**Background**

Delivery operators, and the integrators who equip them, need an electric cargo delivery multirotor drone. It takes medicines, samples and spare parts to places that roads serve badly. Between deliveries the same aircraft surveys routes and landing sites with a camera. The crew brings it by van and fits its own cargo boxes.

**Goals**

- Carry 4 kg of cargo.
- Fly half an hour on one charge: out loaded, home empty. Average draw is about 2.1 kW.
- With one motor dead, keep enough lift for the full weight.
- Without cargo, carry a steady camera that looks 140° to either side of ahead and from 20° above the horizon to straight down, and stays level in a 30° bank.
- Sense obstacles all round, and the height above ground.
- Let one person change the battery, and make the aircraft ready for the van, without tools.
- Let people cut the motors' power without relying on the flight computer.

**Constraints**

- All-up mass below 25 kg, the limit of the operators' licence class.
- Rotors within a 2.6 m circle, the size of the landing pads.
- In the van it stands on 850 x 850 mm of floor, under 1.4 m of height.
- Cargo boxes fasten from below with four M3 screws on an 84 mm square, and need 270 mm of height above the ground.
- Structure and cargo mount take 2.5 times the weight, in gusts and at touchdown.
- It stands on ground sloping 15°.
- It works in rain showers.
- 100 aircraft a year.
- The maker is a small aircraft firm with machining, sheet metal, plastics, printing, composites and electronics benches, and regular suppliers of castings, mouldings, coatings and boards.

## Design

**Lift, rotors and half an hour**

1. *Mass.* The budget is 17.0 kg ready to fly with the camera, so at most 21.0 kg with cargo. Metal and laminate may bring this to 18.7 and 22.7 kg, an estimate still to be weighed. I size for 22.7 kg, which is 223 N.

2. *Six rotors.* Each gives 65 N, 390 N in all, or 1.8 times the weight. If one dies and its opposite idles, four still give 260 N. Four rotors of the same total thrust would be left with one pair and 195 N, and the aircraft would fall. Eight 28 inch propellers on the same 800 mm radius would stand 612 mm apart and overlap. Six stand 800 mm apart, with 90 mm between tips, in a circle of 2,310 mm.

3. *Power.* Loaded hover takes 37.1 N per rotor on a 0.397 m² disc: 229 W ideal each, 1,375 W in all. At an assumed 55% overall efficiency that is 2,500 W, or 56 A at 44.4 V. Empty it is 42 A. Half an hour at the average of 49 A uses 25 Ah, so the battery has 30 Ah.

4. *Motors.* They drive directly at 100 rpm/V. Loaded hover needs about 1.3 N m, against 1.7 N m lasting. Full thrust needs about 2.3 N m, which is all the motor gives, and only briefly. Two 6801 bearings carry the shaft; 65 N is small against their static rating of about 1 kN. A spacer between the inner rings takes the retainer's clamp, so the balls don't.

**Getting a 2.3 m aircraft into a van**

5. *Arms fold up.* Removable arms would mean loose pieces and open power plugs. Folded down they would hit the ground: the tip lies 557 mm from the hinge pin, and the pin is 451 mm up. So they swing up 100° and rest on a flat stop, with the propellers turned along them. Folded, the aircraft measures about 740 x 710 x 1,260 mm.

6. *The lock is a union nut.* The pin lies 16 mm above the tube's axis, so thrust tries to open the joint below. An M48 x 1.5 sleeve pulls the faces together. It holds 65 N x 471 mm / 38 mm = 0.8 kN. A spring ball clicks into its ring of 24 holes so that it can't creep loose. The two hinge halves are 7075.

7. *Arm tubes are 38 x 1 mm in 6061.* Where the stub tube leaves its root block, thrust bends it with 65 N x 623 mm = 40.5 N m, which gives 39 MPa. Carbon tube would be lighter, but against aluminium fittings in rain it invites corrosion. Cross bolts run through crush tubes, so that they don't pinch the thin wall.

**The frame, and what hangs under it**

8. *Two 3.5 mm phenolic plates, 45 mm apart,* clamp six root blocks, with webs between. One milled frame would waste most of its billet. Carbon plates would be lighter, but they conduct, and the power board sits between the plates.

9. *Cargo hangs under the nose,* 175 mm ahead of centre, because the flight board and radios fill the middle and are reached through the belly. The moment of 4 kg x 9.81 x 0.175 m = 6.9 N m costs 2.5 N of trim on each of the four front and rear rotors. Four M3 inserts take about 25 N each at 2.5 g. Their face is 307 mm above the ground.

10. *Fixed legs* splay 25° to a 476 mm track. If one skid lands first at 2.5 g, its two struts share 557 N. Cargo moves the centre of mass about 31 mm forward, so the front one takes some 365 N. If the load comes right under one strut, it takes all 557 N, which bends it with 75 N m at the socket's mouth. An 18 x 1 mm tube would reach about 360 MPa there, far above the roughly 240 MPa yield of 6061-T6. So the struts have a 2.5 mm wall, for 0.25 kg more: about 185 MPa in that strut, and 120 MPa with a whole skid down. But the skid's end lies 230 mm beyond the strut. Landing there, 557 N x 213 mm bends the 20 x 1.5 mm skid at its tee to about 315 MPa, and levers up to 1.2 kN onto the strut, or 400 MPa: both would yield.

11. *Camera.* Three direct-drive axes turn it. An imbalance of 530 g by 10 mm needs 0.05 N m, against 0.08 N m lasting. Four dampers of 0.8 N/mm under 530 g give 12 Hz, a third of hover speed. Cargo takes the place of the gimbal and its dampers, on the same inserts.

**Rain, wires and stopping**

12. *Skin.* Formed ASA, 1.7 mm thick, suits large shells at 100 a year better than hand-laid glass. Under the canopy's flanks and front edge, 3 mm foam fills a 2 mm gap. The boards are varnished, because the battery's room breathes through the belly.

13. *Wires* run inside the arms with 65 mm of slack; the fold takes 30 mm. Each arm has its own 30 A fuse. Gimbal leads pass through hollow shafts.

14. *Stopping.* A solid-state contactor feeds the motors. It stays open until the arming button is pressed. A stop button, or the control receiver's switch output, opens it without the processor. The contactor also gives the receiver its 5 V.

15. *Sensing.* A radar at each arm tip looks outward, and a laser rangefinder looks down.

**How the pieces are made**

- Shells and canopy: formed over a tool, then routed.
- Plates and webs: routed flat.
- Root blocks, leg bulkheads and motor seats: milled 6061.
- Hinges, sleeves, leg sockets and motor bases: turned first.
- Pods: moulded in PA6-GF30, since 600 a year carry a tool; 2 mm walls and 1.5° draft.
- Tees, strips, latch blocks, bay and gimbal arms: printed in PA12 powder, with no tool for each shape.
- Tubes: sawn and cross-drilled.
- Retainers, propeller plates, flight carrier, battery tray and gaskets: laser-cut; the tray is then bent.
- Bought: battery, propellers, stators and magnets, speed controllers, radars, radios, contactor, gimbal motors, camera, bearings and fasteners.

**Order of assembly and service**

1. Fit radios, contactor, flight board and power board to the lower plate.
2. Build each arm complete with its motor, and bolt on all six.
3. Add leg bulkheads, harness and webs; close with the upper plate; fit the battery tray.
4. Fit lower shell, belly cover, legs, bay and gimbal.
5. Fit upper shell, antennas, battery and canopy, and the propellers last.

For a battery change, two knobs free the canopy; then come one plug and two straps. The belly cover opens onto flight board and radios.

**The brief, line by line**

- 4 kg of cargo: met for lift, at 1.8 times the weight.
- Half an hour, out loaded and home empty: met by calculation, with 5 Ah left. Loaded all the way, it flies about 28 minutes, with 4 Ah left.
- One motor dead: 260 N against 223 N, but only long enough to land: 56 N per rotor takes about 2 N m, above the lasting 1.7 N m. With cargo and one front rotor dead, the other must give 56 N + 6.9 N m / (2 x 0.693 m) = 61 N of its 65 N, so lift isn't shown until full thrust is measured. Tilt toward the dead motor and heading then depend on each other, so control is to be tested. The flight software, which isn't in the model yet, must be set to give up heading and stay level, as an aircraft that tries to hold both may tip and fall.
- Camera: met for its motion; about 160° each way, 50° up to 120° down, 40° of roll. Looking sideways in a 30° bank, it takes 30° of tilt just to hold the horizon. To look 20° above it takes 50°, and straight down toward the raised side takes 120°; a tilt from 30° up to straight down would do only in level flight. At the lower stop the camera's front edge reaches 55 mm behind the tilt axis, so the roll arm stands 57 mm behind it. The pan arm lies 68 mm above that axis, beyond the 64 mm that the camera's corners sweep. The view is missed near 117° to each side, where the front legs cross the picture, and from about 55° to 140°, where the skids cross it 30 to 40° down; does the buyer accept that, or must the landing gear change?
- Obstacles and height: fitted; gaps between the radars' fields to be tested.
- Battery and van without tools: met for the battery, with two knobs, one plug and two straps. The arms' sleeves turn by hand, but clamping 0.8 kN takes about 6 N m at a friction of 0.15. Hand torque on the smooth 52 mm sleeve is to be measured, and the sleeve knurled if it falls short.
- Power cut without the flight computer: met. The buttons lie inside the ring of rotors, so running rotors must be stopped by radio. For that, the control receiver takes its 5 V from a regulator in the contactor, as a short on the flight board would pull down both of those on the power board. If the receiver's lead to the contactor breaks, this stop is lost, and the flight software must be set to bring the aircraft home.
- Below 25 kg: 21.0 kg budgeted and 22.7 kg at the heavy estimate, only 9% under the limit, so not shown until weighed.
- 2.6 m circle: met, 2.31 m.
- Van space: met, 740 x 710 x 1,260 mm. Only their weight holds the folded arms, 10° past upright, so on the road a hook-and-loop strap goes round all six, just below the motor seats. It measures 25 x 2,200 mm, for a girth of about 1,820 mm; it isn't in the model yet and must be added to the kit.
- Cargo screws and height: met, 84 mm square and 307 mm. Four screw heads between the inserts are sunk 1.8 mm into the bay's floor, as they would stand 1.7 mm proud and lift a flat box.
- 2.5 times the weight: missed, as not every part holds it. The struts do with the load right under one, at about 185 MPa, but a landing on a skid's end overloads skid and strut. Both need thicker sections, or the skid shorter ends. Glued joints, the single M6 screw of each leg, printed tees and cargo bay aren't calculated, and are to be worked out at 2.5 times the weight.
- 15° slope: met with the arms spread, about 29° with the centre of mass at arm height. Folded arms must be strapped there, as the slope is steeper than their 10° past upright. With one arm pointing straight downhill, only that one falls outward, as its neighbours tip just 15° x cos 60° = 7.5°. So one person can fold it last and strap all six.
- Rain showers: to be tested.
- 100 a year: met by these processes; only the pod needs an injection mould.

**Open points**

The model that follows has no cure for these yet.

- Holding up its release: skids and struts in a landing on a skid's end, glued joints, leg joints, printed tees and cargo bay at 2.5 times the weight, the flight software and its test of staying level with a dead motor, the strap for the folded arms, the buyer's answer on the legs and skids in the picture.
- To be tested before release: rain showers, gaps between the radars' fields, full thrust, mass, hand torque on the sleeves.

design.py (build123d, millimetres) builds the pieces and their assembly, and ends with product, the parts list, where each made piece names the folder of its shop programs. Its other words: bodies: what moves as one, the first standing still; joins: how the copies of a body hold; joints: a tree, each at 0 in the pose drawn; stops: copies that meet at the end of a range; couples: gears, screws, belts and cables; followers: pushed along until they touch; cables: drawn only; order: each copy with the way it comes from, and how far; show: about six seconds of the product at work; yearly: how many are made in a year; spec: the ratings, loads, sizes and flows of such a product; drives: what moves each axis; tools: tool points with their payload; balances: it walks, flies, swims or balances. Part 1 of 4:

FILE: design.py
import functools
import math

from build123d import *


# ---- Layout. The nose points to -y and arm 1 to +x. Heights on the body count from the plane of the arms.
ARMS, MOTOR_R, ARM_Z = 6, 800, 435
ARM_STEP = 360 / ARMS
PROP_ANGLES = (81, 84, 96, 95, 90, 99)
CLEAR = {2.2: 2.6, 2.5: 2.9, 3: 3.4, 4: 4.5, 5: 5.5, 6: 6.6}  # clearance holes
PITCH = {2.5: 0.45, 3: 0.5, 4: 0.7, 5: 0.8, 6: 1}
GLUE, PRINT_PLAY, LEAD_IN = 0.2, 0.4, 0.5  # play on the diameter of a machined and of a printed socket; chamfer at a mouth

WALL = 1.7
# rows: place along the hull, half width, height, fullness of the section, flare at the chine
BACK = ((-384, 34, 8, 2.8, 0), (-340, 58, 24, 3, 0), (-300, 78, 40, 3.3, 0), (-260, 96, 59, 3.6, 1), (-220, 108, 80, 3.8, 9),
        (-180, 113, 102, 3.6, 25), (-140, 114, 117, 3.4, 42), (-80, 114, 125, 3.3, 56), (0, 114, 124, 3.3, 60), (80, 113, 120, 3.3, 56),
        (140, 110, 117, 3.4, 43), (200, 103, 114, 3.8, 21), (260, 93, 113, 4.6, 4), (350, 72, 110, 5.5, 0))
BELLY_DEPTHS = ((12, 2.8), (42, 3.3), (71, 4.2), (93, 5.2), (104, 6), (106, 6), (107, 6), (107, 6), (107, 6), (107, 6), (104, 6), (84, 5), (58, 4), (22, 3))
BELLY = tuple((y, half, depth, full, flare) for (y, half, _, _, flare), (depth, full) in zip(BACK, BELLY_DEPTHS))
SHOULDER = ((70, 62, 39, 2.3, 0), (160, 52, 36, 2.3, 0), (225, 37, 30, 2.2, 0), (275, 28, 27, 2, 0), (315, 25, 25, 2, 0))
HULL_LEAN, SHOULDER_LEAN, BLEND = 0.15, 0.05, 22  # draft of the flanks; radius between hull and shoulders
BACK_SKIRT, BELLY_SKIRT = 42, 80  # how far from the chine the flare reaches
NOSE_Y, NOSE_RAKE, NOSE_R = -368, 35, 8
TAIL_Y, TAIL_RAKE, TAIL_R = 333, 16, 8
SHOULDER_END, CHINE_GAP = 300, 0.4
LAP_UP, LAP_DOWN, LAP_GLUE, LAP_PLAY = 5, 8, 0.1, 0.25  # strips bonded in the upper shell lap inside the lower one, which is screwed to them
# the inner face of each strip, seen from above: the left half of nose and tail, and the left rear flank
LAP_NOSE, LAP_TAIL = ((0, -357), (39, -357), (66, -310), (83, -273)), ((0, 325), (68, 325), (81, 280))
LAP_FLANK = ((246, 25), (186, 38), (156, 52), (151, 102), (134, 162), (146, 206))
SEAM_SCREW_Z, SEAM_SCREW_Y, SEAM_SCREW_R = 4.5, (-340, -284, 305), 234  # below the chine; along the hull; along each shoulder
RAMP_Y, RAMP_ANGLE = -155, 25  # the canopy's seam climbs toward the nose from here
STEP_Y, STEP_DRAFT, STEP_R, STEP_EDGE = 168, 3, 4, 3.5  # the wall behind the canopy leans aft
GASKET_T, GASKET_GAP = 3, 2  # foam under the canopy's flanks and its front edge; the battery's room breathes through the belly
GASKET_W, GASKET_EDGE = 9, ((112, -154), (116, 0), (106, 164))
REAR_GASKET_T, GASKET_INSET = 6, 0.5  # a thicker arch on the wall behind, on whose rim the canopy comes down
ANTENNA_HOLE, ANTENNA_SEAL_D, ANTENNA_SEAL_BORE = 28, 30, 23.8  # foam glued round each satellite antenna, in its hole
BUTTONS, BUTTON_Z = {"Arming": (-20, 7), "Stop": (20, 12)}, 55  # in the tail's end wall: x and thread
HATCH_HALF, HATCH_Y, HATCH_R = 67, (-172, 154), 12  # battery opening in the deck
KNOB_Y, KNOB_D, KNOB_T, KNOB_STUD = (-215, 158), 32, 6, 10  # M5
WASHER_D, WASHER_T, WASHER_GAP = 16, 1.5, 1.2  # rubber under each knob
LATCH_W, LATCH_REACH, LATCH_DEPTH, LATCH_SCREW_X, LATCH_SCREW_Z, INSERT_D, INSERT_L = 28, (16, 9), 20, 9, (69.5, 101), 6, 8
COLLAR_SEAL_X, COLLAR_SEAL_D, COLLAR_SEAL_BORE, COLLAR_SEAL_T = -35, 50.4, 40.8, 6  # foam stretched on each hinge root, in the shoulder's mouth
BELLY_HATCH, BELLY_HATCH_R, COVER_LAP, COVER_T, COVER_EAR = (164, 154), 14, 4, 2, 22
GUIDE_REACH, GUIDE_W, GUIDE_T = 27, 14, 4

PLATE_T, WEB_T = 3.5, 2.5
PLATE_GAP, PLATE_APOTHEM, PLATE_R = 45, 126, 6
PLATE_IN, PLATE_OUT = PLATE_GAP / 2, PLATE_GAP / 2 + PLATE_T
ROOT_R, ROOT_L, ROOT_W, ROOT_RING, ROOT_FLOOR, ROOT_MOUTH = 117, 60, 48, 12, 3, 33
ROOT_WINDOW, ROOT_WINDOW_R, ROOT_SCREW_Y, ROOT_TAP = 31, 5, 18, 9
ROOT_SCREWS = [(x, y) for x in (ROOT_RING / 2, ROOT_L - ROOT_RING / 2) for y in (-ROOT_SCREW_Y, ROOT_SCREW_Y)]
WEB_APOTHEM, WEB_L, WEB_TAB, WEB_SLOT, WEB_WINDOW, WEB_RELIEF = 119, 78, 24, WEB_T + 0.2, (48, 28), 4
STANDOFF_AF, STANDOFFS = 6, [(x, y) for x in (-71, 71) for y in (-60, 60)]
DECK_POST, BELLY_POST = 15, 70
DECK_Z, BELLY_Z = PLATE_OUT + DECK_POST + WALL, PLATE_OUT + BELLY_POST + WALL  # outer faces of deck and belly
SERVICE_HOLE, CABLE_SLOT, CABLE_SLOT_Y = (116, 150), (36, 9), 83
TONGUE_WINDOW, TONGUE_WINDOW_Y = (36, 28), -157
UPPER_TONGUE, LOWER_TONGUE = (66, 170), (70, 230)  # width and reach toward the nose

# ---- Arms. Along the fold, x counts from its joint face.
TUBE_D, TUBE_WALL = 38, 1
TUBE_BORE = TUBE_D + GLUE
CRUSH_D, CRUSH_BORE, CRUSH_HOLE = 5, 3.2, 5.1  # round each cross bolt, so that it doesn't pinch the tube
CRUSH_L = round(math.sqrt(TUBE_BORE ** 2 - CRUSH_D ** 2) - 0.05, 1)
STUB_PIN_D, STUB_PIN_L, STUB_PIN_R = 4, 45, (ROOT_R + ROOT_L - ROOT_RING / 2, 282)  # spring pins clock the stub tube at both ends and back up its glue
FOLD_R, FOLD_D, FOLD_BORE, FOLD_ANGLE = 320, 46, 20, 100  # the hinge inside the sleeve folds upward and rests past centre
PIN_X, PIN_Z, PIN_D, PIN_L, BUSH_D = 9, 16, 5, 22, 7
PIN_HOLE, BUSH_PRESS = 4.98, 0.04  # reamed for an ISO 8734 m6 pin
TONGUE_W, TONGUE_R, STOP_LIFT, SLOT_W, HEEL = 10, 5.8, 6, 10.2, 3.5  # the slot's floor lies flat on the tongue's back when the arm is folded
SOCKET_D, SOCKET_X, SOCKET_FLOOR = 42, -64, -20
COLLAR_D, COLLAR_X = 52, (-19, -11)
ORING_D, ORING_CORD, ORING_GAP = 45, 2.5, 2
THREAD_D, THREAD_PITCH, THREAD_X = 48, 1.5, (-8, 0)  # M48 x 1.5 on the root
THREAD_ALLOWANCE = 0.15  # the sleeve's thread is cut so much wider, and is 6H once hard anodised
NECK_D, NECK_X, NECK_END, NECK_FLOOR, NECK_FLATS = 41.6, 25, 68, 22, 41
SLEEVE_X, SLEEVE_STEP, SLEEVE_NECK, SLEEVE_TRAVEL = (COLLAR_X[1] + ORING_GAP, 30), 16, 49, 29
SLEEVE_BORE, SLEEVE_LIP, SLEEVE_THREAD_END = 46.4, NECK_D + 0.2, 1.5
DETENT_X, DETENT_HOLES, DETENT_HOLE = 10, 24, 2.5
PLUNGER_D, PLUNGER_L, PLUNGER_PRESS, BALL_D, BALL_R, BALL_STROKE = 4, 9, 0.03, 3, 22.3, 0.9  # its ball clicks into the sleeve's holes
NECK_BOLT_X = SLEEVE_X[1] + SLEEVE_TRAVEL + 5.5 / 2  # its head stops the sleeve

# ---- Arm tips. x counts from the motor's axis.
SEAT_D, SEAT_MOUTH, SEAT_FLOOR, SEAT_BACK, SEAT_BORE, SEAT_FLATS, SEAT_BOLT_X = 44, -104, -58, -50, 26, 42, -82
SEAT_TOP, SEAT_T, SEAT_END = SEAT_D / 2, 4, 84
SEAT_UNDER = SEAT_TOP - SEAT_T
RIB_Y, RIB_T, RIB_H, RIB_END, RIB_ROOT = 19.5, 2.5, 12, 24, 8  # two ribs carry the thrust into the socket's back wall
SEAT_VENT, SEAT_VENT_X = (18, 10), 29
POD_NECK, POD_HALF, POD_FLARE_X, POD_END, POD_WALL, POD_DRAFT, POD_R = 23, 33, -22, 66, 2, 1.5, 5
POD_SCREWS = [(x, s * y) for x, y in ((-36, 13), (52, 19)) for s in (-1, 1)]
ESC_SIZE, ESC_X, ESC_SCREW_X = (60, 36, 16), 2, (-18, 22)
RADAR_SIZE, RADAR_SCREW_Y = (20, 85, 55), 20
RADOME_T, RADOME_SCREWS = 5, (43, 73)
RADAR_X = POD_END + RADAR_SIZE[0] / 2

# ---- Motors. z counts from the seat.
BASE_D, BASE_T, BASE_PCD, BASE_PILOT, PILOT_L = 46, 6, 35, 24, 2  # four M4 on 35
TOWER_D, TOWER_TOP, TOWER_BORE, STATOR_Z = 27, 17.5, 19, 7
SHAFT_D, BEARING_D, BEARING_W = 12, 21, 5  # 6801
JOURNAL_D, BEARING_SEAT = 11.99, 20.99  # g5, so that the shaft slides through by hand, and M6
SPACER_D, SPACER_END_D, SPACER_BORE = 18.6, 14.8, 12.2  # between the inner rings; the tower keeps it in line for the shaft
STATOR_D, STATOR_T, SLOTS, POLES = 78, 8, 36, 42
BELL_D, BELL_BORE, BELL_Z, BELL_CEILING, BELL_RIM, BELL_TOP, BOSS_D = 87, 85, 4, 18.5, 21, 24.5, 34
MAGNET_H, BELL_WINDOWS, BELL_WINDOW_R, BELL_SPOKE = 13, 6, (20, 37), 7
SHAFT_SEAT, SHAFT_PRESS, SHAFT_HEAD, SHAFT_HEAD_T, SPIGOT_D, SPIGOT_L = 14, 0.04, 17, 1.5, 10, 6
RETAINER_D, RETAINER_T, SHAFT_SHORT = 14.5, 3, 0.3  # the retainer clamps both inner rings and their spacer against the shaft's shoulder
PROP_PCD, PROP_HUB_D, PROP_HUB_T, PROP_PLATE_D, PROP_PLATE_T = 23, 36, 6.5, 34, 2  # four M3 on 23
# 28 x 9.2 inch blade: radius, chord, thickness, angle, how far the section lies aft
BLADE = ((12, 24, 6, 0, 0), (40, 34, 5.6, 7, 1), (75, 54, 5, 20, 5), (120, 64, 4.2, 17, 7), (180, 59, 3.4, 12, 6),
         (250, 45, 2.5, 8.5, 3), (310, 31, 1.8, 7, 2), (342, 20, 1.3, 6, 3), (355, 8, 0.8, 6, 6))

SKID_D, SKID_WALL, SKID_L, SKID_X, SKID_Z, STRUT_D, STRUT_WALL, BRACE_WALL = 20, 1.5, 660, 238, 12, 18, 2.5, 1
LEG_Y, LEG_ANGLE, LEG_L = 100, 25, 368  # from the skid's axis to the seat on the bulkhead
TEE_D, TEE_L, TEE_SOCKET_D, TEE_FLOOR, TEE_REACH = 24, 34, 22.5, 12, 40
TEE_PIN_D, TEE_PIN_L, TEE_PIN_Z = 3, 24, 28  # spring pins place each tee on its skid and each strut in its tee while the glue cures
BRACE_END, BRACE_BOLT, CRADLE_L = 15, 30, 42
CAP_DEPTH, CAP_TIP, CAP_H = 22, 12, 37
LEG_SOCKET_D, LEG_SOCKET_L, LEG_FLOOR, LEG_BOLT, LEG_FLATS, LEG_PILOT, LEG_WEB = 24, 48, 12, 34, 23, 9, 5.5
LEG_PIN_D, LEG_PIN_L, LEG_PIN_X, LEG_PIN_HOLE, LEG_PIN_DEEP = 2, 8, -8.5, 2.05, 4.5  # clocks each socket on its bulkhead
BULKHEAD_T, BULKHEAD_CHORD, BULKHEAD_SIDE, BULKHEAD_TOP_X, BULKHEAD_FOOT_X = 12, 8, 10, (-40, 0, 40), (-45, 45)
LEG_SIN, LEG_COS = math.sin(math.radians(LEG_ANGLE)), math.cos(math.radians(LEG_ANGLE))
LEG_SEAT = (SKID_X - LEG_L * LEG_SIN, SKID_Z + LEG_L * LEG_COS - ARM_Z)
LEG_HOLE, LEG_HOLE_X = (33, 26), 86

# ---- Payload bay and gimbal
BAY_Y, BAY_W, BAY_H, BAY_WALL, BAY_FLOOR, BAY_R = -175, 110, 30, 2, 3, 10
BAY_POSTS = [(x, y) for x in (-24, 24) for y in (-44, 44)]
DAMPER, DAMPERS = 15, [(x, y) for x in (-42, 42) for y in (-42, 42)]
DAMPER_PLATE_W, DAMPER_PLATE_T, CABLE_HOLE = 106, 2.5, 10
BAY_INSERT_D, BAY_INSERT_L, BAY_BOSS, DAMPER_STUD = 4, 5.7, 10, 5  # M3 inserts take the dampers' studs, or the screws of another payload
TETHERS, TETHER_HOLE = [(0, -48), (0, 48)], 2  # slack wires that catch the gimbal if its dampers tear
DRIVER_SIZE, CONVERTER_SIZE, DRIVER_X, DRIVER_SINK = (28, 44, 10), (28, 56, 14), -34, 1.8  # the converter lies opposite the driver; their screws are sunk, so that a flat box fits
GIMBAL_D, GIMBAL_H, GIMBAL_BASE, GIMBAL_PCD, GIMBAL_BORE = 35, 14, 5, 22, 7
YOKE_T, YOKE_W, YOKE_BEND, GROOVE_W, GIMBAL_LEAD = 7, 24, 14, 7.4, 2.2
PAN_STOP, ROLL_STOP, TILT_STOPS = 165, 45, (-123, 53)  # from straight ahead and level; the driver keeps 3 to 5 short of them
STOP_R, STOP_LUG, STOP_PEG = 22, (8, 5.5, 8.5), (7, 10)  # a lug on each turning part runs between pegs; the pan's one peg is a screw's head
CAMERA_L, CAMERA_W, CAMERA_H, CAMERA_FRONT, CAMERA_WALL, CAMERA_R, CAMERA_HEEL = 72, 68, 76, 34, 2.5, 6, 12
BEZEL_T, WINDOW, WINDOW_R, GLASS_T = 9, (54, 62), 14, 2
GLASS_BOND = 0.5  # a bed of elastic glue under the glass, as the nylon grows more with heat
BEZEL_SCREWS = [(y, z) for y in (-28, 28) for z in (-32, 32)]
MODULE_SIZE, MODULE_SCREW_X, ACCESS_D = (54, 44, 50), (-14, 10), 30
PAN_DROP, ROLL_DROP, TILT_AHEAD = 75, 64, 17  # the camera hangs ahead of the pan axis and balances its arms
PAN_REACH, ROLL_REACH = ROLL_DROP + GIMBAL_H - TILT_AHEAD, CAMERA_W / 2 + GIMBAL_H
CAMERA_HEADING, CAMERA_DIP = 230, 38

# ---- Supply and avionics
BATTERY_SIZE, BATTERY_Y, BATTERY_R = (126, 266, 74), 6, 10
TRAY_T, TRAY_LIFT, TRAY_LIP, TRAY_LIP_W, TRAY_PLAY, TRAY_EAR = 1.5, 5, 12, 40, 1.5, 18
TRAY_KNEE, TRAY_FLARE, TRAY_FLARE_ANGLE = 10, 16, 30  # the end lips flare and lead the battery to its seat
TRAY_Z = PLATE_OUT + TRAY_LIFT
STRAP_W, STRAP_T, STRAP_Y = 20, 1.5, 92
INLET_Y, INLET_SIZE, INLET_SCREW_X = -152, (30, 14), 21
CONTACTOR_Y, CONTACTOR_SIZE, CONTACTOR_SCREW_X = -194, (60, 36, 22), 20
POWER_R, POWER_T, POWER_LIFT, POWER_PLUG_R, POWER_BUS_R = 76, 2, 5, 67, 53
TERMINALS, TERMINAL_W, TERMINAL_H, LUG_T, LUG_L, LUG_WASHER = ((9, -63), (-9, -63)), 10, 6.5, 1.3, 22, 1.2  # plus and minus
POWER_POSTS = [(x, y) for x in (-52, 52) for y in (-30, 30)]
# locking JST plugs: pitch, length beyond the outer pins, width, height. Each use has its own series or number of ways, so that none fits another's socket
JST = {"XA": (2.5, 5, 6.4, 7.9), "GH": (1.25, 4.5, 4.3, 5), "VH": (3.96, 3.9, 8.5, 11)}
PLUGS = {"Bus": ("XA", 5), "Gimbal": ("XA", 4), "Video": ("XA", 2), "Feed": ("VH", 2), "Throttle": ("GH", 10), "Backup": ("GH", 7), "Signal": ("GH", 4)}
POWER_TAPS = {"Gimbal": (-12, 60), "Throttle": (-4, 60), "Backup": (4, 60), "Video": (12, 60), "Feed": (-16, -38)}
FLIGHT_W, FLIGHT_T, FLIGHT_LIFT, CARRIER_W, CARRIER_T, MOUNT = 64, 1.6, 5, 68, 2, 12
FLIGHT_POSTS = [(x, y) for x in (-27, 27) for y in (-27, 27)]
# plug, x, y and turn of each socket on the flight board; the five serial ports are wired alike
FLIGHT_PORTS = {"throttle": ("Throttle", -8, -27, 0), "backup": ("Backup", 27, -8, 90), "video": ("Signal", 10, -27, 0), "modem": ("Signal", 27, 8, 90),
                "control": ("Signal", 0, 27, 180), "satellite": ("Signal", -27, 8, 270), "range": ("Signal", -27, -8, 270)}
# units under the lower plate: middle, size, and the two screws from the middle
RADIOS = {"Cellular modem": ((78, 0), (40, 76, 20), (0, 30)), "Satellite receiver": ((-78, 0), (40, 60, 16), (0, 22)),
          "Video radio": ((0, 57), (60, 32, 18), (22, 0)), "Control receiver": ((0, -54), (44, 24, 12), (16, 0))}
RADIO_FOOT, PRESS_NUT_HOLE = 4.5, 4.2
RANGER_AT, RANGER_SIZE, RANGER_LENS, RANGER_SCREW_X = (-35, 62), (42, 20, 16), 16, 16

# ---- Antennas: distance along the arm, and diameter
GNSS_R, GNSS_D, GNSS_L = 222, 24, 62
WHIP_R, WHIP_D, WHIP_L = 265, 12, 158
ROD_R, ROD_D, ROD_L = 197, 13, 100
SADDLE_L, SADDLE_T, SADDLE_BOSS, JACK, SMA_D, SMA_L = 18, 1.5, 14, 6, 6.35, 7  # SMA, 1/4-36
SIDE_ARMS, CORNER_ARMS = (0, 3), (1, 2, 4, 5)

LOW = (Align.CENTER, Align.CENTER, Align.MIN)
HIGH = (Align.CENTER, Align.CENTER, Align.MAX)


def polar(radius, angle):
    return radius * math.cos(math.radians(angle)), radius * math.sin(math.radians(angle))


def turned_by(point, angle):
    spot = Vector(*point).rotate(Axis.Z, angle)
    return spot.X, spot.Y


def circle_of(diameter, count, start=0):
    return [polar(diameter / 2, start + 360 * k / count) for k in range(count)]


BASE_SCREWS, PROP_SCREWS, GIMBAL_SCREWS = circle_of(BASE_PCD, 4, 45), circle_of(PROP_PCD, 4, 45), circle_of(GIMBAL_PCD, 3)
PLATE_SCREWS = [turned_by((ROOT_R + x, y), k * ARM_STEP) for k in range(ARMS) for x, y in ROOT_SCREWS]
DECK_POSTS = [(x, y) for x, y in PLATE_SCREWS if 70 < abs(x) < 85]  # the inner screw of each corner root that lies under the deck
BELLY_SCREWS = [(x, y) for x in BULKHEAD_FOOT_X for y in (-LEG_Y, LEG_Y)]
BULKHEAD_SCREWS = [(x, y) for x in BULKHEAD_TOP_X for y in (-LEG_Y, LEG_Y)]
PAYLOAD_POSTS = [(x, BAY_Y + y) for x, y in BAY_POSTS]
RADIO_SCREWS = [(x + s * u, y + s * v) for (x, y), _, (u, v) in RADIOS.values() for s in (-1, 1)]
RANGER_SCREWS = [(RANGER_AT[0] + s * RANGER_SCREW_X, RANGER_AT[1]) for s in (-1, 1)]
CONTACTOR_SCREWS = [(s * CONTACTOR_SCREW_X, CONTACTOR_Y) for s in (-1, 1)]


# ================================================================ Shells

def row_at(rows, x):
    """The row at x, on a curve that passes through the rows and never overshoots them."""
    k = max(i for i in range(len(rows) - 1) if rows[i][0] <= x + 1e-9)
    step = rows[k + 1][0] - rows[k][0]
    t = (x - rows[k][0]) / step

    def slope(i, c):
        p, q = ((rows[j + 1][c] - rows[j][c]) / (rows[j + 1][0] - rows[j][0]) for j in (max(i - 1, 0), min(i, len(rows) - 2)))
        return 2 * p * q / (p + q) if p * q > 0 else 0

    return [(1 - t) ** 2 * ((1 + 2 * t) * rows[k][c] + t * step * slope(k, c))
            + t * t * ((3 - 2 * t) * rows[k + 1][c] + (t - 1) * step * slope(k + 1, c)) for c in (1, 2, 3, 4)]


def skin_point(rows, x, turn, lean, skirt):
    """A point of the section at x: a full ellipse whose flanks lean in and whose foot flares out to the chine."""
    half, height, full, flare = row_at(rows, x)
    c, s = math.cos(turn), math.sin(turn)
    reach = (abs(c) ** full + abs(s) ** full) ** (-1 / full)
    z = height * reach * s
    return Vector(x, (half - lean * z + flare * math.exp(-z / skirt * (z / skirt + 0.9))) * reach * c, z)


@functools.cache
def lofted(rows, wall, lean, skirt, sections, points, under):
    """A solid along X through the rows, one wall under the skin. It reaches a little below the chine."""
    first, last, wires = rows[0][0], rows[-1][0], []
    at = lambda x, turn: skin_point(rows, min(max(x, first), last), turn, lean, skirt)
    for i in range(sections):
        x, spots = first + (last - first) * i / (sections - 1), []
        for j in range(points + 1):
            turn = (math.pi + 2 * under) * j / points - under
            normal = (at(x, turn + 0.01) - at(x, turn - 0.01)).cross(at(x + 1, turn) - at(x - 1, turn)).normalized()
            spots.append(at(x, turn) - Vector(0, normal.Y, normal.Z) * (wall / (1 - normal.X ** 2)))
        wires.append(Wire([Edge.make_spline(spots, parameters=list(range(points + 1))), Edge.make_line(spots[-1], spots[0])]))
    return Solid.make_loft(wires)


def hull(rows, wall):
    return lofted(rows, wall, HULL_LEAN, BACK_SKIRT if rows is BACK else BELLY_SKIRT, 25, 24, 0.2).rotate(Axis.Z, 90)


def raked(y, z, angle, shift, height):
    """Where a plane through (y, z), leaning aft by angle and shifted aft, passes that height."""
    return y + shift / math.cos(math.radians(angle)) + (height - z) * math.tan(math.radians(angle)), height


def across(points, rounded=0):
    """An outline seen from the side, drawn right across the body; rounded is the radius of its lowest corners."""
    with BuildPart() as prism:
        with BuildSketch(Plane.YZ) as side:
            Polygon(*points, align=None)
            if rounded:
                fillet(side.vertices().group_by(Axis.Y)[0], rounded)
        extrude(amount=2 * SHOULDER_END, both=True)
    return prism.part


def canopy_room(grown, rounded=0):
    """What lies above the canopy's seam: the ramp in front, the deck, and the wall behind."""
    ramp = lambda z: raked(RAMP_Y, DECK_Z, RAMP_ANGLE - 90, -grown, z)
    step = lambda z: raked(STEP_Y, DECK_Z, STEP_DRAFT, grown, z)
    return across([ramp(140), ramp(DECK_Z - grown), step(DECK_Z - grown), step(140)], rounded)


def seams(solid, wanted):
    """The edges whose two faces pass the test."""
    sides = {}
    for face in solid.faces():
        for edge in face.edges():
            sides.setdefault(edge, []).append(face)
    return [edge for edge, pair in sides.items() if len(pair) == 2 and (wanted(*pair) or wanted(*pair[::-1]))]


def curved(face):
    return face.geom_type == GeomType.BSPLINE


def end_wall(face, y, within):
    return face.geom_type == GeomType.PLANE and abs(face.normal_at().Y) > 0.7 and abs(face.center().Y - y) < within


@functools.cache
def skin(rows, wall, foot=CHINE_GAP / 2):
    """Half of the body above its chine, wall under the outside: hull, nose, tail, six blended shoulders, and the deck or the belly's floor."""
    top = 140 if rows is BACK else BELLY_Z - wall
    nose, tail = (lambda z: raked(NOSE_Y, 0, NOSE_RAKE, wall, z)), (lambda z: raked(TAIL_Y, 0, -TAIL_RAKE, -wall, z))
    shoulder = lofted(SHOULDER, wall, SHOULDER_LEAN, BACK_SKIRT, 8, 12, 0.4)
    body = hull(rows, wall).fuse(*[shoulder.rotate(Axis.Z, k * ARM_STEP) for k in range(ARMS)])
    body = (body & across([nose(foot), tail(foot), tail(top), nose(top)])).solid()
    body = body.fillet(BLEND + wall, seams(body, lambda a, b: curved(a) and curved(b))).solid()
    body = body.fillet(NOSE_R - wall, seams(body, lambda a, b: curved(a) and end_wall(b, NOSE_Y, 20))).solid()
    body = body.fillet(TAIL_R - wall, seams(body, lambda a, b: curved(a) and end_wall(b, TAIL_Y, 30))).solid()
    if rows is BACK:
        room = canopy_room(wall, STEP_R + wall)
        body = (body - room).solid()
        body = body.fillet(STEP_EDGE - wall, seams(body, lambda a, b: curved(a) and not curved(b) and room.is_inside(b.center(), 1))).solid()
    return body


def hollowed(outside, inside, rim):
    """The wall between two solids that end in the same open faces."""
    rims = [face.cut(*filter(rim, inside.faces())) for face in filter(rim, outside.faces())]
    return Solid(Shell([f for f in (*outside.faces(), *inside.faces()) if not rim(f)] + [f for r in rims for f in r.faces()]))


def half_shell(rows):
    ends = [Solid.make_box(40, 80, 80, Plane((SHOULDER_END, -40, -40))).rotate(Axis.Z, k * ARM_STEP) for k in range(ARMS)]
    rim = lambda face: face.geom_type == GeomType.PLANE and (face.center().Z < CHINE_GAP or abs(face.normal_at().Z) < 0.01)
    return hollowed(*(skin(rows, wall).cut(*ends).solid() for wall in (0, WALL)), rim)


def knob_seat(y):
    """The plane of the skin under a canopy knob."""
    height = lambda y: row_at(BACK, y)[1]
    return Pos(0, y, height(y)) * Rot(math.degrees(math.atan((height(y + 10) - height(y - 10)) / 20)), 0, 0)


SEAM_WALLS = ((RAMP_Y, RAMP_ANGLE - 90), (STEP_Y, STEP_DRAFT))


def latch_wall(k):
    """The face of the ramp in front or of the wall behind, where a latch block is screwed on; z points into the battery's room."""
    y, angle = SEAM_WALLS[k]
    return Pos(0, *raked(y, DECK_Z, angle, 0, LATCH_SCREW_Z[k])) * Rot((-RAMP_ANGLE, 90 - STEP_DRAFT)[k], 0, 0)


def seam_seat(rows, x, side, heading):
    """The skin of the lower shell under a seam screw, on the hull or on a shoulder; z points outward."""
    lean, skirt = (HULL_LEAN, BELLY_SKIRT) if rows is BELLY else (SHOULDER_LEAN, BACK_SKIRT)
    at = lambda x, turn: skin_point(rows, x, turn, lean, skirt)
    turn = math.pi / 2 - side * math.acos(SEAM_SCREW_Z / row_at(rows, x)[1])
    normal = (at(x, turn + 0.01) - at(x, turn - 0.01)).cross(at(x + 1, turn) - at(x - 1, turn))
    return Rot(0, 180, 0) * Rot(0, 0, heading) * Plane(at(x, turn), z_dir=normal).location


SEAM_SCREWS = ([seam_seat(BELLY, y, side, 90) for y in SEAM_SCREW_Y for side in (-1, 1)]
               + [seam_seat(SHOULDER, SEAM_SCREW_R, side, k * ARM_STEP - side * turn) for k in SIDE_ARMS for side in (-1, 1) for turn in (0, ARM_STEP)])
BUTTON_SEATS = {name: Pos(x, *raked(TAIL_Y, 0, -TAIL_RAKE, 0, BUTTON_Z)) * Rot(TAIL_RAKE - 90, 0, 0) for name, (x, _) in BUTTONS.items()}
LATCH_SCREWS = [[latch_wall(k) * Pos(s * LATCH_SCREW_X, 0, 0) for s in (-1, 1)] for k in (0, 1)]
# holes as (x, y, diameter)
UPPER_HOLES = [(*polar(GNSS_R, k * ARM_STEP), ANTENNA_HOLE) for k in SIDE_ARMS] + [(x, y, CLEAR[4]) for x, y in DECK_POSTS]
LOWER_HOLES = ([(*polar(WHIP_R, k * ARM_STEP), SADDLE_BOSS + 2) for k in CORNER_ARMS] + [(*polar(ROD_R, k * ARM_STEP), ROD_D + 2) for k in SIDE_ARMS]
               + [(x, y, CLEAR[4]) for x, y in BELLY_SCREWS] + [(x, y, CLEAR[3]) for x, y in PAYLOAD_POSTS] + [(0, BAY_Y + 24, CABLE_HOLE)])


def hatch_outline():
    """Passes the battery, and through its four notches the ears of the tray."""
    with BuildSketch() as hatch:
        with Locations((0, sum(HATCH_Y) / 2)):
            RectangleRounded(2 * HATCH_HALF, HATCH_Y[1] - HATCH_Y[0], HATCH_R)
        with GridLocations(0, 2 * STANDOFFS[-1][1], 1, 2):
            SlotCenterToCenter(2 * STANDOFFS[-1][0], TRAY_EAR + 4)
    return hatch.sketch


def belly_hatch():
    with BuildSketch() as hatch:
        RectangleRounded(*BELLY_HATCH, BELLY_HATCH_R)
    return hatch.sketch


def leg_holes():
    with BuildSketch() as holes:
        with GridLocations(2 * LEG_HOLE_X, 2 * LEG_Y, 2, 2):
            SlotOverall(*LEG_HOLE)
    return holes.sketch


def make_upper_shell():
    formed, hatch = half_shell(BACK), hatch_outline()
    with BuildPart() as shell:
        add(formed)
        with BuildSketch():
            add(hatch)
            for x, y, d in UPPER_HOLES:
                with Locations((x, y)):
                    Circle(d / 2)
        extrude(amount=2 * DECK_Z, mode=Mode.SUBTRACT)
        with Locations(*LATCH_SCREWS[0], *LATCH_SCREWS[1]):
            Cylinder(CLEAR[3] / 2, 4 * WALL, mode=Mode.SUBTRACT)
        for name, (_, neck) in BUTTONS.items():
            with Locations(BUTTON_SEATS[name]):
                Cylinder(neck / 2 + 0.1, 4 * WALL, mode=Mode.SUBTRACT)
    return shell.part


def make_lower_shell():
    formed, legs, hatch = half_shell(BELLY).rotate(Axis.Y, 180), leg_holes(), belly_hatch()
    with BuildPart() as shell:
        add(formed)
        with BuildSketch():
            add([legs, hatch])
            for x, y, d in LOWER_HOLES:
                with Locations((x, y)):
                    Circle(d / 2)
        extrude(amount=-BELLY_Z - 1, mode=Mode.SUBTRACT)
        with Locations(*SEAM_SCREWS):
            Cylinder(CLEAR[2.2] / 2, 4 * WALL, mode=Mode.SUBTRACT)
    return shell.part


def lap_strip(inner, outer):
    """Fills the chine from inside, behind a face that follows the points inner; outer closes their outline beyond the skin."""
    upper, lower = skin(BACK, WALL + LAP_GLUE, 0), skin(BELLY, WALL + LAP_PLAY, 0).rotate(Axis.Y, 180)
    with BuildPart() as strip:
        for inside, height in ((upper, LAP_UP), (lower, -LAP_DOWN)):
            with BuildPart():
                with BuildSketch():
                    Polygon(*inner, *outer, align=None)
                extrude(amount=height, dir=(0, 0, 1))
                add(inside, mode=Mode.INTERSECT)
        with Locations(*SEAM_SCREWS):
            Cylinder(0.8, 12, align=HIGH, mode=Mode.SUBTRACT)
    return strip.part


def end_strip(half):
    (x, y), beyond = half[-1], 1.1 * half[0][1]
    return lap_strip([(-u, v) for u, v in half[:0:-1]] + list(half[1:]), [(x + 12, y), (x + 12, beyond), (-x - 12, beyond), (-x - 12, y)])


@functools.cache
def flank_strip(aft):
    (first, _), (x, y) = LAP_FLANK[0], LAP_FLANK[-1]
    outer = [(x + 16, y - 9), (first, 90)]
    return lap_strip(*[[(u, aft * v) for u, v in points] for points in (LAP_FLANK, outer)])


def make_nose_strip():
    return end_strip(LAP_NOSE)


def make_tail_strip():
    return end_strip(LAP_TAIL)


def make_left_front_strip():
    return flank_strip(-1)


def make_left_rear_strip():
    return flank_strip(1)


def make_right_front_strip():
    return mirror(flank_strip(-1), Plane.YZ)


def make_right_rear_strip():
    return mirror(flank_strip(1), Plane.YZ)


COVER_HOLES = {CLEAR[4]: BELLY_SCREWS, CLEAR[3]: RANGER_SCREWS, RANGER_LENS + 1: [RANGER_AT]}


def make_belly_cover():
    """Carries the rangefinder; the flight board and the radios are changed through its hatch."""
    with BuildPart() as cover:
        with BuildSketch() as outline:
            RectangleRounded(*(v + 2 * COVER_LAP for v in BELLY_HATCH), BELLY_HATCH_R + COVER_LAP)
            with Locations(*[(x, 0) for x in BULKHEAD_FOOT_X]):
                SlotCenterToCenter(2 * LEG_Y, COVER_EAR, rotation=90)
            fillet([v for v in outline.vertices() if abs(v.Y) < LEG_Y - 1 and abs(v.X) < BULKHEAD_FOOT_X[1] + COVER_EAR], 4)
        extrude(amount=COVER_T)
        for d, places in COVER_HOLES.items():
            with Locations(*places):
                Hole(d / 2)
    return cover.part


def make_canopy():
    outside, inside, room = hull(BACK, 0), hull(BACK, WALL), canopy_room(-GASKET_GAP)
    with BuildPart() as canopy:
        add(outside)
        add(room, mode=Mode.INTERSECT)
        add(inside, mode=Mode.SUBTRACT)
        with Locations(*map(knob_seat, KNOB_Y)):
            Cylinder(CLEAR[6] / 2, 4 * WALL, mode=Mode.SUBTRACT)
    return canopy.part


def make_canopy_gasket():
    with BuildPart() as gasket:
        with BuildSketch():
            with BuildLine():
                outer = ThreePointArc(*GASKET_EDGE)
                inner = ThreePointArc(*[(x - GASKET_W, y) for x, y in GASKET_EDGE])
                Line(outer @ 0, inner @ 0)
                Line(outer @ 1, inner @ 1)
            make_face()
        extrude(amount=GASKET_T)
    return gasket.part


def arch_gasket(k, foot, thick):
    """Lies on the ramp or on the wall behind, and follows the hull's skin over the crown from the height foot on one side to the other."""
    (y, angle), local = SEAM_WALLS[k], latch_wall(k).inverse()
    at = lambda z: raked(y, DECK_Z, angle, 0, z)[0]
    _, height, full, _ = row_at(BACK, at(foot))
    first, spots = math.atan(((height / foot) ** full - 1) ** (-1 / full)), []
    for j in range(25):
        z = foot
        for _ in range(20):
            point = skin_point(BACK, at(z), first + (math.pi - 2 * first) * j / 24, HULL_LEAN, BACK_SKIRT)
            z = (z + point.Z) / 2
        spots.append((local * Pos(point.Y, point.X, point.Z)).position)
    skin_line, up = Edge.make_spline([(p.X, p.Y) for p in spots]), (-1, 1)[k]
    inside = lambda by: [skin_line @ (j / 24) + (skin_line % (j / 24)).rotate(Axis.Z, 90 * up) * by for j in range(25)]
    with BuildPart() as gasket:
        with BuildSketch():
            with BuildLine():
                outer, inner = Spline(*inside(GASKET_INSET)), Spline(*inside(GASKET_INSET + GASKET_W))
                Line(outer @ 0, inner @ 0)
                Line(outer @ 1, inner @ 1)
            make_face()
            with Locations((0, spots[0].Y - up * GASKET_W)):
                Rectangle(2 * SHOULDER_END, 2 * GASKET_W, mode=Mode.SUBTRACT)
        extrude(amount=thick, dir=(0, 0, 1))
    return gasket.part


def make_front_gasket():
    return arch_gasket(0, DECK_Z + 0.5, GASKET_T)


def make_rear_gasket():
    return arch_gasket(1, DECK_Z + GASKET_T + 0.5, REAR_GASKET_T)


def make_canopy_guide():
    """Clamps the deck to its post and centres the canopy as it comes down."""
    with BuildPart() as guide:
        with BuildSketch(Plane.XZ):
            Polygon((-7, 0), (GUIDE_REACH - 4, 0), (GUIDE_REACH, GUIDE_T), (GUIDE_REACH, 9), (GUIDE_REACH - 6, 18),
                    (GUIDE_REACH - 9, 18), (GUIDE_REACH - 14, GUIDE_T), (-7, GUIDE_T), align=None)
        extrude(amount=GUIDE_W / 2, both=True)
        Hole(CLEAR[4] / 2)
    return guide.part


def latch_block(k):
    """Fills the corner under one end of the canopy, which its knob clamps onto it. z = 0 is the skin at the knob."""
    local, (inward, outward) = knob_seat(KNOB_Y[k]).inverse(), LATCH_REACH
    room, gasket = local * canopy_room(0), local * latch_wall(k) * (make_front_gasket, make_rear_gasket)[k]()
    with BuildPart() as block:
        with BuildSketch(Plane.XY.offset(-WALL)):
            with Locations((0, (-1, 1)[k] * (inward - outward) / 2)):
                RectangleRounded(LATCH_W, inward + outward, 2)
        extrude(amount=-LATCH_DEPTH)
        add(room, mode=Mode.INTERSECT)
        add(gasket, mode=Mode.SUBTRACT)
        Cylinder(INSERT_D / 2, WALL + INSERT_L + 1.5, align=HIGH, mode=Mode.SUBTRACT)
        with Locations(*[local * place for place in LATCH_SCREWS[k]]):
            Cylinder(1.15, 9, align=LOW, mode=Mode.SUBTRACT)
    return block.part


def make_front_latch_block():
    return latch_block(0)


def make_rear_latch_block():
    return latch_block(1)


def make_shoulder_seal():
    with BuildPart() as seal:
        Cylinder(COLLAR_SEAL_D / 2, COLLAR_SEAL_T, align=LOW)
        Hole(COLLAR_SEAL_BORE / 2)
    return seal.part


def make_antenna_seal():
    with BuildPart() as seal:
        Cylinder(ANTENNA_SEAL_D / 2, COLLAR_SEAL_T, align=LOW)
        Hole(ANTENNA_SEAL_BORE / 2)
    return seal.part


# ================================================================ Centre frame

def spun(outside, bore=None, axis=Axis.Z):
    """A turned blank from its outside and its bore, each a list of (place along the axis, radius)."""
    points = outside + (bore or [(outside[0][0], 0), (outside[-1][0], 0)])[::-1]
    with BuildPart() as blank:
        with BuildSketch(Plane.XZ):
            Polygon(*(points if axis == Axis.X else [(r, z) for z, r in points]), align=None)
        revolve(axis=axis)
    return blank.part


def plate_blank(width, reach, root):
    """A hexagon with an ear over each arm root, a slot for each web, and a tongue toward the nose whose side begins at root."""
    right = [root, (width / 2, -reach)]
    with BuildSketch() as plate:
        RegularPolygon(PLATE_APOTHEM, ARMS, major_radius=False)
        with PolarLocations(0, ARMS):
            Rectangle(ROOT_R + ROOT_L, ROOT_W, align=(Align.MIN, Align.CENTER))
        Polygon((0, 0), *[(-x, y) for x, y in right], *right[::-1], align=None)
        fillet([v for v in plate.vertices() if math.hypot(v.X, v.Y) > ROOT_R + ROOT_L - 10], 4)
        fillet([v for v in plate.vertices() if math.hypot(v.X, v.Y) < PLATE_APOTHEM + 20], PLATE_R)
        with PolarLocations(WEB_APOTHEM, ARMS, ARM_STEP / 2):
            SlotCenterToCenter(WEB_TAB, WEB_SLOT, rotation=90, mode=Mode.SUBTRACT)
    return plate.sketch


# holes as {diameter: places}
UPPER_PLATE_HOLES = {CLEAR[4]: PLATE_SCREWS, CLEAR[3]: STANDOFFS + [(s * INLET_SCREW_X, INLET_Y) for s in (-1, 1)]}
LOWER_PLATE_HOLES = {CLEAR[4]: PLATE_SCREWS + BULKHEAD_SCREWS, CLEAR[3]: STANDOFFS + PAYLOAD_POSTS + POWER_POSTS + FLIGHT_POSTS + CONTACTOR_SCREWS,
                     PRESS_NUT_HOLE: RADIO_SCREWS}


def make_upper_plate():
    blank = plate_blank(*UPPER_TONGUE, (UPPER_TONGUE[0] / 2, 0))
    with BuildPart() as plate:
        with BuildSketch():
            add(blank)
            RectangleRounded(*SERVICE_HOLE, 12, mode=Mode.SUBTRACT)
            with Locations((0, INLET_Y)):
                SlotOverall(*(v + 0.4 for v in INLET_SIZE), mode=Mode.SUBTRACT)
        extrude(amount=PLATE_T)
        for d, places in UPPER_PLATE_HOLES.items():
            with Locations(*places):
                Hole(d / 2)
    return plate.part


def make_lower_plate():
    """Its tongue carries the payload and the contactor, and is braced from the ears of the two front arms."""
    blank = plate_blank(*LOWER_TONGUE, turned_by((ROOT_R + ROOT_L, -ROOT_W / 2), -ARM_STEP))
    with BuildPart() as plate:
        with BuildSketch():
            add(blank)
            with Locations((0, CABLE_SLOT_Y)):
                SlotOverall(*CABLE_SLOT, mode=Mode.SUBTRACT)
            with Locations((0, TONGUE_WINDOW_Y)):
                RectangleRounded(*TONGUE_WINDOW, 8, mode=Mode.SUBTRACT)
        extrude(amount=PLATE_T)
        for d, places in LOWER_PLATE_HOLES.items():
            with Locations(*places):
                Hole(d / 2)
    return plate.part


def make_side_web():
    with BuildPart() as web:
        with BuildSketch():
            Rectangle(WEB_L, PLATE_GAP)
            Rectangle(WEB_TAB, PLATE_GAP + 2 * PLATE_T)
            with GridLocations(WEB_TAB + WEB_RELIEF, PLATE_GAP, 2, 2):
                Circle(WEB_RELIEF / 2, mode=Mode.SUBTRACT)
            RectangleRounded(*WEB_WINDOW, 8, mode=Mode.SUBTRACT)
        extrude(amount=WEB_T)
    return web.part


def make_root_block():
    """A cage between the plates; the stub tube is bonded into its two rings and pinned in the outer one."""
    bore = spun([(0, ROOT_MOUTH / 2 + LEAD_IN), (LEAD_IN, ROOT_MOUTH / 2), (ROOT_FLOOR, ROOT_MOUTH / 2), (ROOT_FLOOR, TUBE_BORE / 2),
                 (ROOT_L - LEAD_IN, TUBE_BORE / 2), (ROOT_L, TUBE_BORE / 2 + LEAD_IN)], axis=Axis.X)
    with BuildPart() as block:
        Box(ROOT_L, ROOT_W, PLATE_GAP, align=(Align.MIN, Align.CENTER, Align.CENTER))
        add(bore, mode=Mode.SUBTRACT)
        for plane, width in ((Plane.XY, ROOT_WINDOW + ROOT_W - PLATE_GAP), (Plane.XZ, ROOT_WINDOW)):
            with BuildSketch(plane):
                with Locations((ROOT_L / 2, 0)):
                    RectangleRounded(ROOT_L - 2 * ROOT_RING, width, ROOT_WINDOW_R)
            extrude(amount=ROOT_W, both=True, mode=Mode.SUBTRACT)
        with Locations(*[Pos(x, y, s * PLATE_IN) * Rot(90 - 90 * s, 0, 0) for x, y in ROOT_SCREWS for s in (-1, 1)]):
            Cylinder(4 / 2, ROOT_TAP, align=HIGH, mode=Mode.SUBTRACT)
            Cylinder((4 - PITCH[4]) / 2, ROOT_TAP + 1.5, align=HIGH, mode=Mode.SUBTRACT)
        with Locations(Pos(STUB_PIN_R[0] - ROOT_R, 0) * Rot(90, 0, 0)):
            Cylinder(STUB_PIN_D / 2, ROOT_W, mode=Mode.SUBTRACT)
    return block.part


BULKHEAD_TOP, BULKHEAD_FOOT, LEG_PILOT_L, LEG_TAP = -PLATE_OUT, -PLATE_OUT - BELLY_POST, 2.5, 17
BULKHEAD_SEATS = {s: Pos(s * LEG_SEAT[0], LEG_SEAT[1]) * Rot(0, 0, s * LEG_ANGLE) * Rot(90, 0, 0) for s in (-1, 1)}


def bulkhead_outline():
    top, foot = BULKHEAD_TOP, BULKHEAD_FOOT
    flank = lambda out, z: (LEG_SEAT[0] + out / LEG_COS - (z - LEG_SEAT[1]) * LEG_SIN / LEG_COS, z)  # along the leg, so far outside its axis
    seat = lambda out: (LEG_SEAT[0] + out * LEG_COS, LEG_SEAT[1] + out * LEG_SIN)
    both = lambda right: right + [(-x, z) for x, z in right[::-1]]
    with BuildSketch() as outline:
        Polygon(*both([seat((foot - LEG_SEAT[1]) / LEG_SIN), seat(BULKHEAD_SIDE), flank(BULKHEAD_SIDE, top)]), align=None)
        with BuildSketch(mode=Mode.SUBTRACT) as window:
            Polygon(*both([flank(-BULKHEAD_SIDE + 2, foot + BULKHEAD_CHORD), flank(-BULKHEAD_SIDE + 2, top - BULKHEAD_CHORD)]), align=None)
            fillet(window.vertices(), 6)
    return outline.sketch


def make_leg_bulkhead():
    """Carries two legs, the belly and the lower plate. Drawn flat: its y is the aircraft's z."""
    outline = bulkhead_outline()
    with BuildPart() as bulkhead:
        extrude(outline, BULKHEAD_T / 2, both=True)
        with Locations(*[Pos(x, BULKHEAD_TOP) * Rot(-90, 0, 0) for x in BULKHEAD_TOP_X], *[Pos(x, BULKHEAD_FOOT) * Rot(90, 0, 0) for x in BULKHEAD_FOOT_X]):
            Cylinder(4 / 2, BULKHEAD_CHORD + 1, align=HIGH, mode=Mode.SUBTRACT)
        with Locations(*BULKHEAD_SEATS.values()):
            Cylinder(LEG_PILOT / 2, LEG_PILOT_L, align=HIGH, mode=Mode.SUBTRACT)
            with Locations((0, 0, -LEG_PILOT_L)):
                Cone(0, LEG_PILOT / 2, 0.3 * LEG_PILOT, align=HIGH, mode=Mode.SUBTRACT)
            Cylinder(6 / 2, LEG_TAP, align=HIGH, mode=Mode.SUBTRACT)
            Cylinder((6 - PITCH[6]) / 2, LEG_TAP + 3, align=HIGH, mode=Mode.SUBTRACT)
        with Locations(*[seat * Pos(s * LEG_PIN_X, 0, 0) for s, seat in BULKHEAD_SEATS.items()]):
            Cylinder(LEG_PIN_D / 2, LEG_PIN_L / 2, align=HIGH, mode=Mode.SUBTRACT)
    return bulkhead.part


# ================================================================ Arms

def tube(diameter, wall, length, holes):
    """A sawn tube along x, cross-drilled along z."""
    with BuildPart() as piece:
        with BuildSketch(Plane.YZ):
            Circle(diameter / 2)
            Circle(diameter / 2 - wall, mode=Mode.SUBTRACT)
        extrude(amount=length)
        for x, d in holes:
            with Locations((x, 0)):
                Hole(d / 2)
    return piece.part


STUB_R = ROOT_R + ROOT_FLOOR
STUB_L = FOLD_R + SOCKET_FLOOR - STUB_R
ARM_L = MOTOR_R + SEAT_FLOOR - FOLD_R - NECK_FLOOR
STRUT_L, BRACE_L = LEG_L - LEG_FLOOR - TEE_FLOOR, 2 * (SKID_X - BRACE_END)
# diameter, wall, length, and the place and diameter of each cross hole
TUBES = {"stub": (TUBE_D, TUBE_WALL, STUB_L, [(r - STUB_R, STUB_PIN_D) for r in STUB_PIN_R]),
         "arm": (TUBE_D, TUBE_WALL, ARM_L, [(x, CRUSH_HOLE) for x in (NECK_BOLT_X - NECK_FLOOR, ARM_L + SEAT_BOLT_X - SEAT_FLOOR)]),
         "strut": (STRUT_D, STRUT_WALL, STRUT_L, [(LEG_BOLT - LEG_FLOOR, CRUSH_HOLE), (STRUT_L + TEE_FLOOR - TEE_PIN_Z, TEE_PIN_D)]),
         "skid": (SKID_D, SKID_WALL, SKID_L, [(SKID_L / 2 + y, TEE_PIN_D) for y in (-LEG_Y, LEG_Y)]),
         "brace": (STRUT_D, BRACE_WALL, BRACE_L, [(x, CRUSH_HOLE) for x in (BRACE_BOLT - BRACE_END, BRACE_L - BRACE_BOLT + BRACE_END)])}


def make_stub_tube():
    return tube(*TUBES["stub"])


def make_arm_tube():
    return tube(*TUBES["arm"])


def make_arm_crush_tube():
    """Spans the arm's tube; the bolt draws the socket's walls onto its ends."""
    return spun([(0, CRUSH_D / 2), (CRUSH_L, CRUSH_D / 2)], [(0, CRUSH_BORE / 2), (CRUSH_L, CRUSH_BORE / 2)])


TONGUE_END, TONGUE_TOP = PIN_X + TONGUE_R, PIN_Z + STOP_LIFT
# the thread's relief is also the O-ring's groove
HINGE_ROOT_OUTSIDE = [(SOCKET_X, SOCKET_D / 2 - LEAD_IN), (SOCKET_X + LEAD_IN, SOCKET_D / 2), (COLLAR_X[0], SOCKET_D / 2),
                      (COLLAR_X[0], COLLAR_D / 2 - LEAD_IN), (COLLAR_X[0] + LEAD_IN, COLLAR_D / 2), (COLLAR_X[1] - LEAD_IN, COLLAR_D / 2),
                      (COLLAR_X[1], COLLAR_D / 2 - LEAD_IN), (COLLAR_X[1], FOLD_D / 2), (THREAD_X[0], FOLD_D / 2), (THREAD_X[0], THREAD_D / 2),
                      (THREAD_X[1] - 1, THREAD_D / 2), (THREAD_X[1], FOLD_D / 2), (TONGUE_END, FOLD_D / 2)]
HINGE_ROOT_BORE = [(SOCKET_X, TUBE_BORE / 2 + LEAD_IN), (SOCKET_X + LEAD_IN, TUBE_BORE / 2), (SOCKET_FLOOR, TUBE_BORE / 2),
                   (SOCKET_FLOOR, TUBE_D / 2 - TUBE_WALL), (-8, TUBE_D / 2 - TUBE_WALL), (-4, FOLD_BORE / 2), (TONGUE_END, FOLD_BORE / 2)]


def tongue_side():
    """The tongue seen along its pin: a flat back that stops the folded arm, and a round nose over which the leads bend."""
    with BuildSketch() as side:
        with BuildLine():
            nose = CenterArc((PIN_X, PIN_Z), TONGUE_R, -90, 180)
            Polyline(nose @ 1, (PIN_X - 2.5, TONGUE_TOP), (0, TONGUE_TOP), (0, PIN_Z - TONGUE_R), nose @ 0)
        make_face()
    return side.sketch


def make_hinge_root():
    blank, side = spun(HINGE_ROOT_OUTSIDE, HINGE_ROOT_BORE, Axis.X), tongue_side()
    with BuildPart() as root:
        with BuildSketch(Plane.XZ):
            add(side)
        extrude(amount=TONGUE_W / 2, both=True)
        Box(-SOCKET_X, COLLAR_D + 2, COLLAR_D + 2, align=(Align.MAX, Align.CENTER, Align.CENTER))
        add(blank, mode=Mode.INTERSECT)
        for x, z, d in ((PIN_X, PIN_Z, BUSH_D), (STUB_PIN_R[1] - FOLD_R, 0, STUB_PIN_D)):
            with Locations(Pos(x, 0, z) * Rot(90, 0, 0)):
                Cylinder(d / 2, FOLD_D, mode=Mode.SUBTRACT)
    return root.part

FITTING_OUTSIDE = [(0, FOLD_D / 2 - LEAD_IN), (LEAD_IN, FOLD_D / 2), (NECK_X - 0.3, FOLD_D / 2), (NECK_X, FOLD_D / 2 - 0.3), (NECK_X, NECK_D / 2),
                   (NECK_END - LEAD_IN, NECK_D / 2), (NECK_END, NECK_D / 2 - LEAD_IN)]
FITTING_BORE = [(0, FOLD_BORE / 2 + 1), (1, FOLD_BORE / 2), (NECK_FLOOR - 4, FOLD_BORE / 2), (NECK_FLOOR, FOLD_BORE / 2 + 4),
                (NECK_FLOOR, TUBE_BORE / 2), (NECK_END - LEAD_IN, TUBE_BORE / 2), (NECK_END, TUBE_BORE / 2 + LEAD_IN)]
SPOT_W, SPOT_R = 8, 3  # flats under the head and nut of a cross bolt, and their run-out
PLUNGER_TOP = FOLD_D / 2 - 0.1


def spot_flats(flats):
    """What is cut away for two flats, that far apart in y."""
    with BuildSketch() as pair:
        with GridLocations(0, flats + 2 * SPOT_R, 1, 2):
            SlotCenterToCenter(SPOT_W, 2 * SPOT_R)
    return pair.sketch


def make_hinge_fitting():
    blank, flats = spun(FITTING_OUTSIDE, FITTING_BORE, Axis.X), spot_flats(NECK_FLATS)
    with BuildPart() as fitting:
        add(blank)
        with Locations(Pos(PIN_X, 0, PIN_Z) * Rot(0, FOLD_ANGLE, 0) * Pos(0, 0, STOP_LIFT)):
            Box(2 * PIN_Z, SLOT_W, FOLD_D / 2, align=HIGH, mode=Mode.SUBTRACT)
        with Locations((0, 0, PIN_Z)):
            Box(HEEL, FOLD_D, FOLD_D, align=(Align.MIN, Align.CENTER, Align.MIN), mode=Mode.SUBTRACT)
        with Locations(Pos(PIN_X, 0, PIN_Z) * Rot(90, 0, 0)):
            Cylinder(PIN_HOLE / 2, FOLD_D, mode=Mode.SUBTRACT)
        with Locations((DETENT_X, 0, PLUNGER_L - PLUNGER_TOP)):
            Cylinder(PLUNGER_D / 2, 2 * PLUNGER_L, align=HIGH, mode=Mode.SUBTRACT)
        with Locations((NECK_BOLT_X, 0)):
            Hole(CLEAR[3] / 2)
        extrude(Plane.XZ * Pos(NECK_BOLT_X, 0) * flats, FOLD_D, both=True, mode=Mode.SUBTRACT)
    return fitting.part


SLEEVE_OUTSIDE = [(SLEEVE_X[0], COLLAR_D / 2 - LEAD_IN), (SLEEVE_X[0] + LEAD_IN, COLLAR_D / 2), (SLEEVE_STEP - 1.5, COLLAR_D / 2),
                  (SLEEVE_STEP, SLEEVE_NECK / 2), (SLEEVE_X[1] - 1, SLEEVE_NECK / 2), (SLEEVE_X[1], SLEEVE_NECK / 2 - 1)]
SLEEVE_INSIDE = [(SLEEVE_X[0], THREAD_D / 2), (SLEEVE_THREAD_END, THREAD_D / 2), (SLEEVE_THREAD_END, SLEEVE_BORE / 2), (NECK_X, SLEEVE_BORE / 2),
                 (NECK_X, SLEEVE_LIP / 2), (SLEEVE_X[1], SLEEVE_LIP / 2)]
DETENTS = [Pos(DETENT_X, 0, 0) * Rot(360 * k / DETENT_HOLES, 0, 0) for k in range(DETENT_HOLES)]


def make_lock_sleeve():
    """A union nut: it screws onto the root, and its lip pulls the fitting's shoulder until the joint faces are clamped."""
    blank = spun(SLEEVE_OUTSIDE, SLEEVE_INSIDE, Axis.X)
    with BuildPart() as sleeve:
        add(blank)
        with Locations(*DETENTS):
            Cylinder(DETENT_HOLE / 2, COLLAR_D, align=LOW, mode=Mode.SUBTRACT)
    return sleeve.part


def pod_outline(end, inset=0):
    """The arm's tip seen from above, from the back of the tube's socket to end."""
    right = [(SEAT_BACK, -POD_NECK), (POD_FLARE_X, -POD_HALF), (end, -POD_HALF)]
    with BuildSketch() as plan:
        Polygon(*right, *[(x, -y) for x, y in right[::-1]], align=None)
        fillet(plan.vertices().group_by(Axis.X)[1], 60)
        fillet(plan.vertices().group_by(Axis.X)[0] + plan.vertices().group_by(Axis.X)[-1], POD_R + 2)
        if inset:
            offset(amount=-inset, mode=Mode.REPLACE)
    return plan.sketch


def seat_outline():
    right = [(SEAT_FLOOR, -POD_NECK), (SEAT_BACK, -POD_NECK), (POD_FLARE_X, -POD_HALF), (SEAT_END, -POD_HALF)]
    with BuildSketch() as plan:
        Polygon(*right, *[(x, -y) for x, y in right[::-1]], align=None)
        fillet(plan.vertices().group_by(Axis.X)[2], 60)
        fillet(plan.vertices().group_by(Axis.X)[-1], POD_R + 2)
    return plan.sketch


def seat_ribs():
    inner, outer, root = RIB_Y - RIB_T / 2, RIB_Y + RIB_T / 2, SEAT_BACK + RIB_ROOT
    with BuildSketch() as ribs:
        with BuildLine():
            tip = ThreePointArc((RIB_END, inner), (RIB_END + RIB_T / 2, RIB_Y), (RIB_END, outer))
            Polyline(tip @ 1, (root + 2, outer), (SEAT_BACK, POD_NECK), (SEAT_BACK, inner - RIB_ROOT))
            RadiusArc((SEAT_BACK, inner - RIB_ROOT), (root, inner), RIB_ROOT)
            Line((root, inner), tip @ 0)
        make_face()
        mirror(about=Plane.XZ)
    return ribs.sketch


def seat_vents():
    """The phase leads rise through the inner one; the motor draws air past the controller through both."""
    with BuildSketch() as vents:
        with GridLocations(2 * SEAT_VENT_X, 0, 2, 1):
            SlotOverall(*SEAT_VENT, rotation=90)
    return vents.sketch


RADAR_SCREWS = [(RADAR_X, s * RADAR_SCREW_Y) for s in (-1, 1)]
SEAT_CORNER = 12
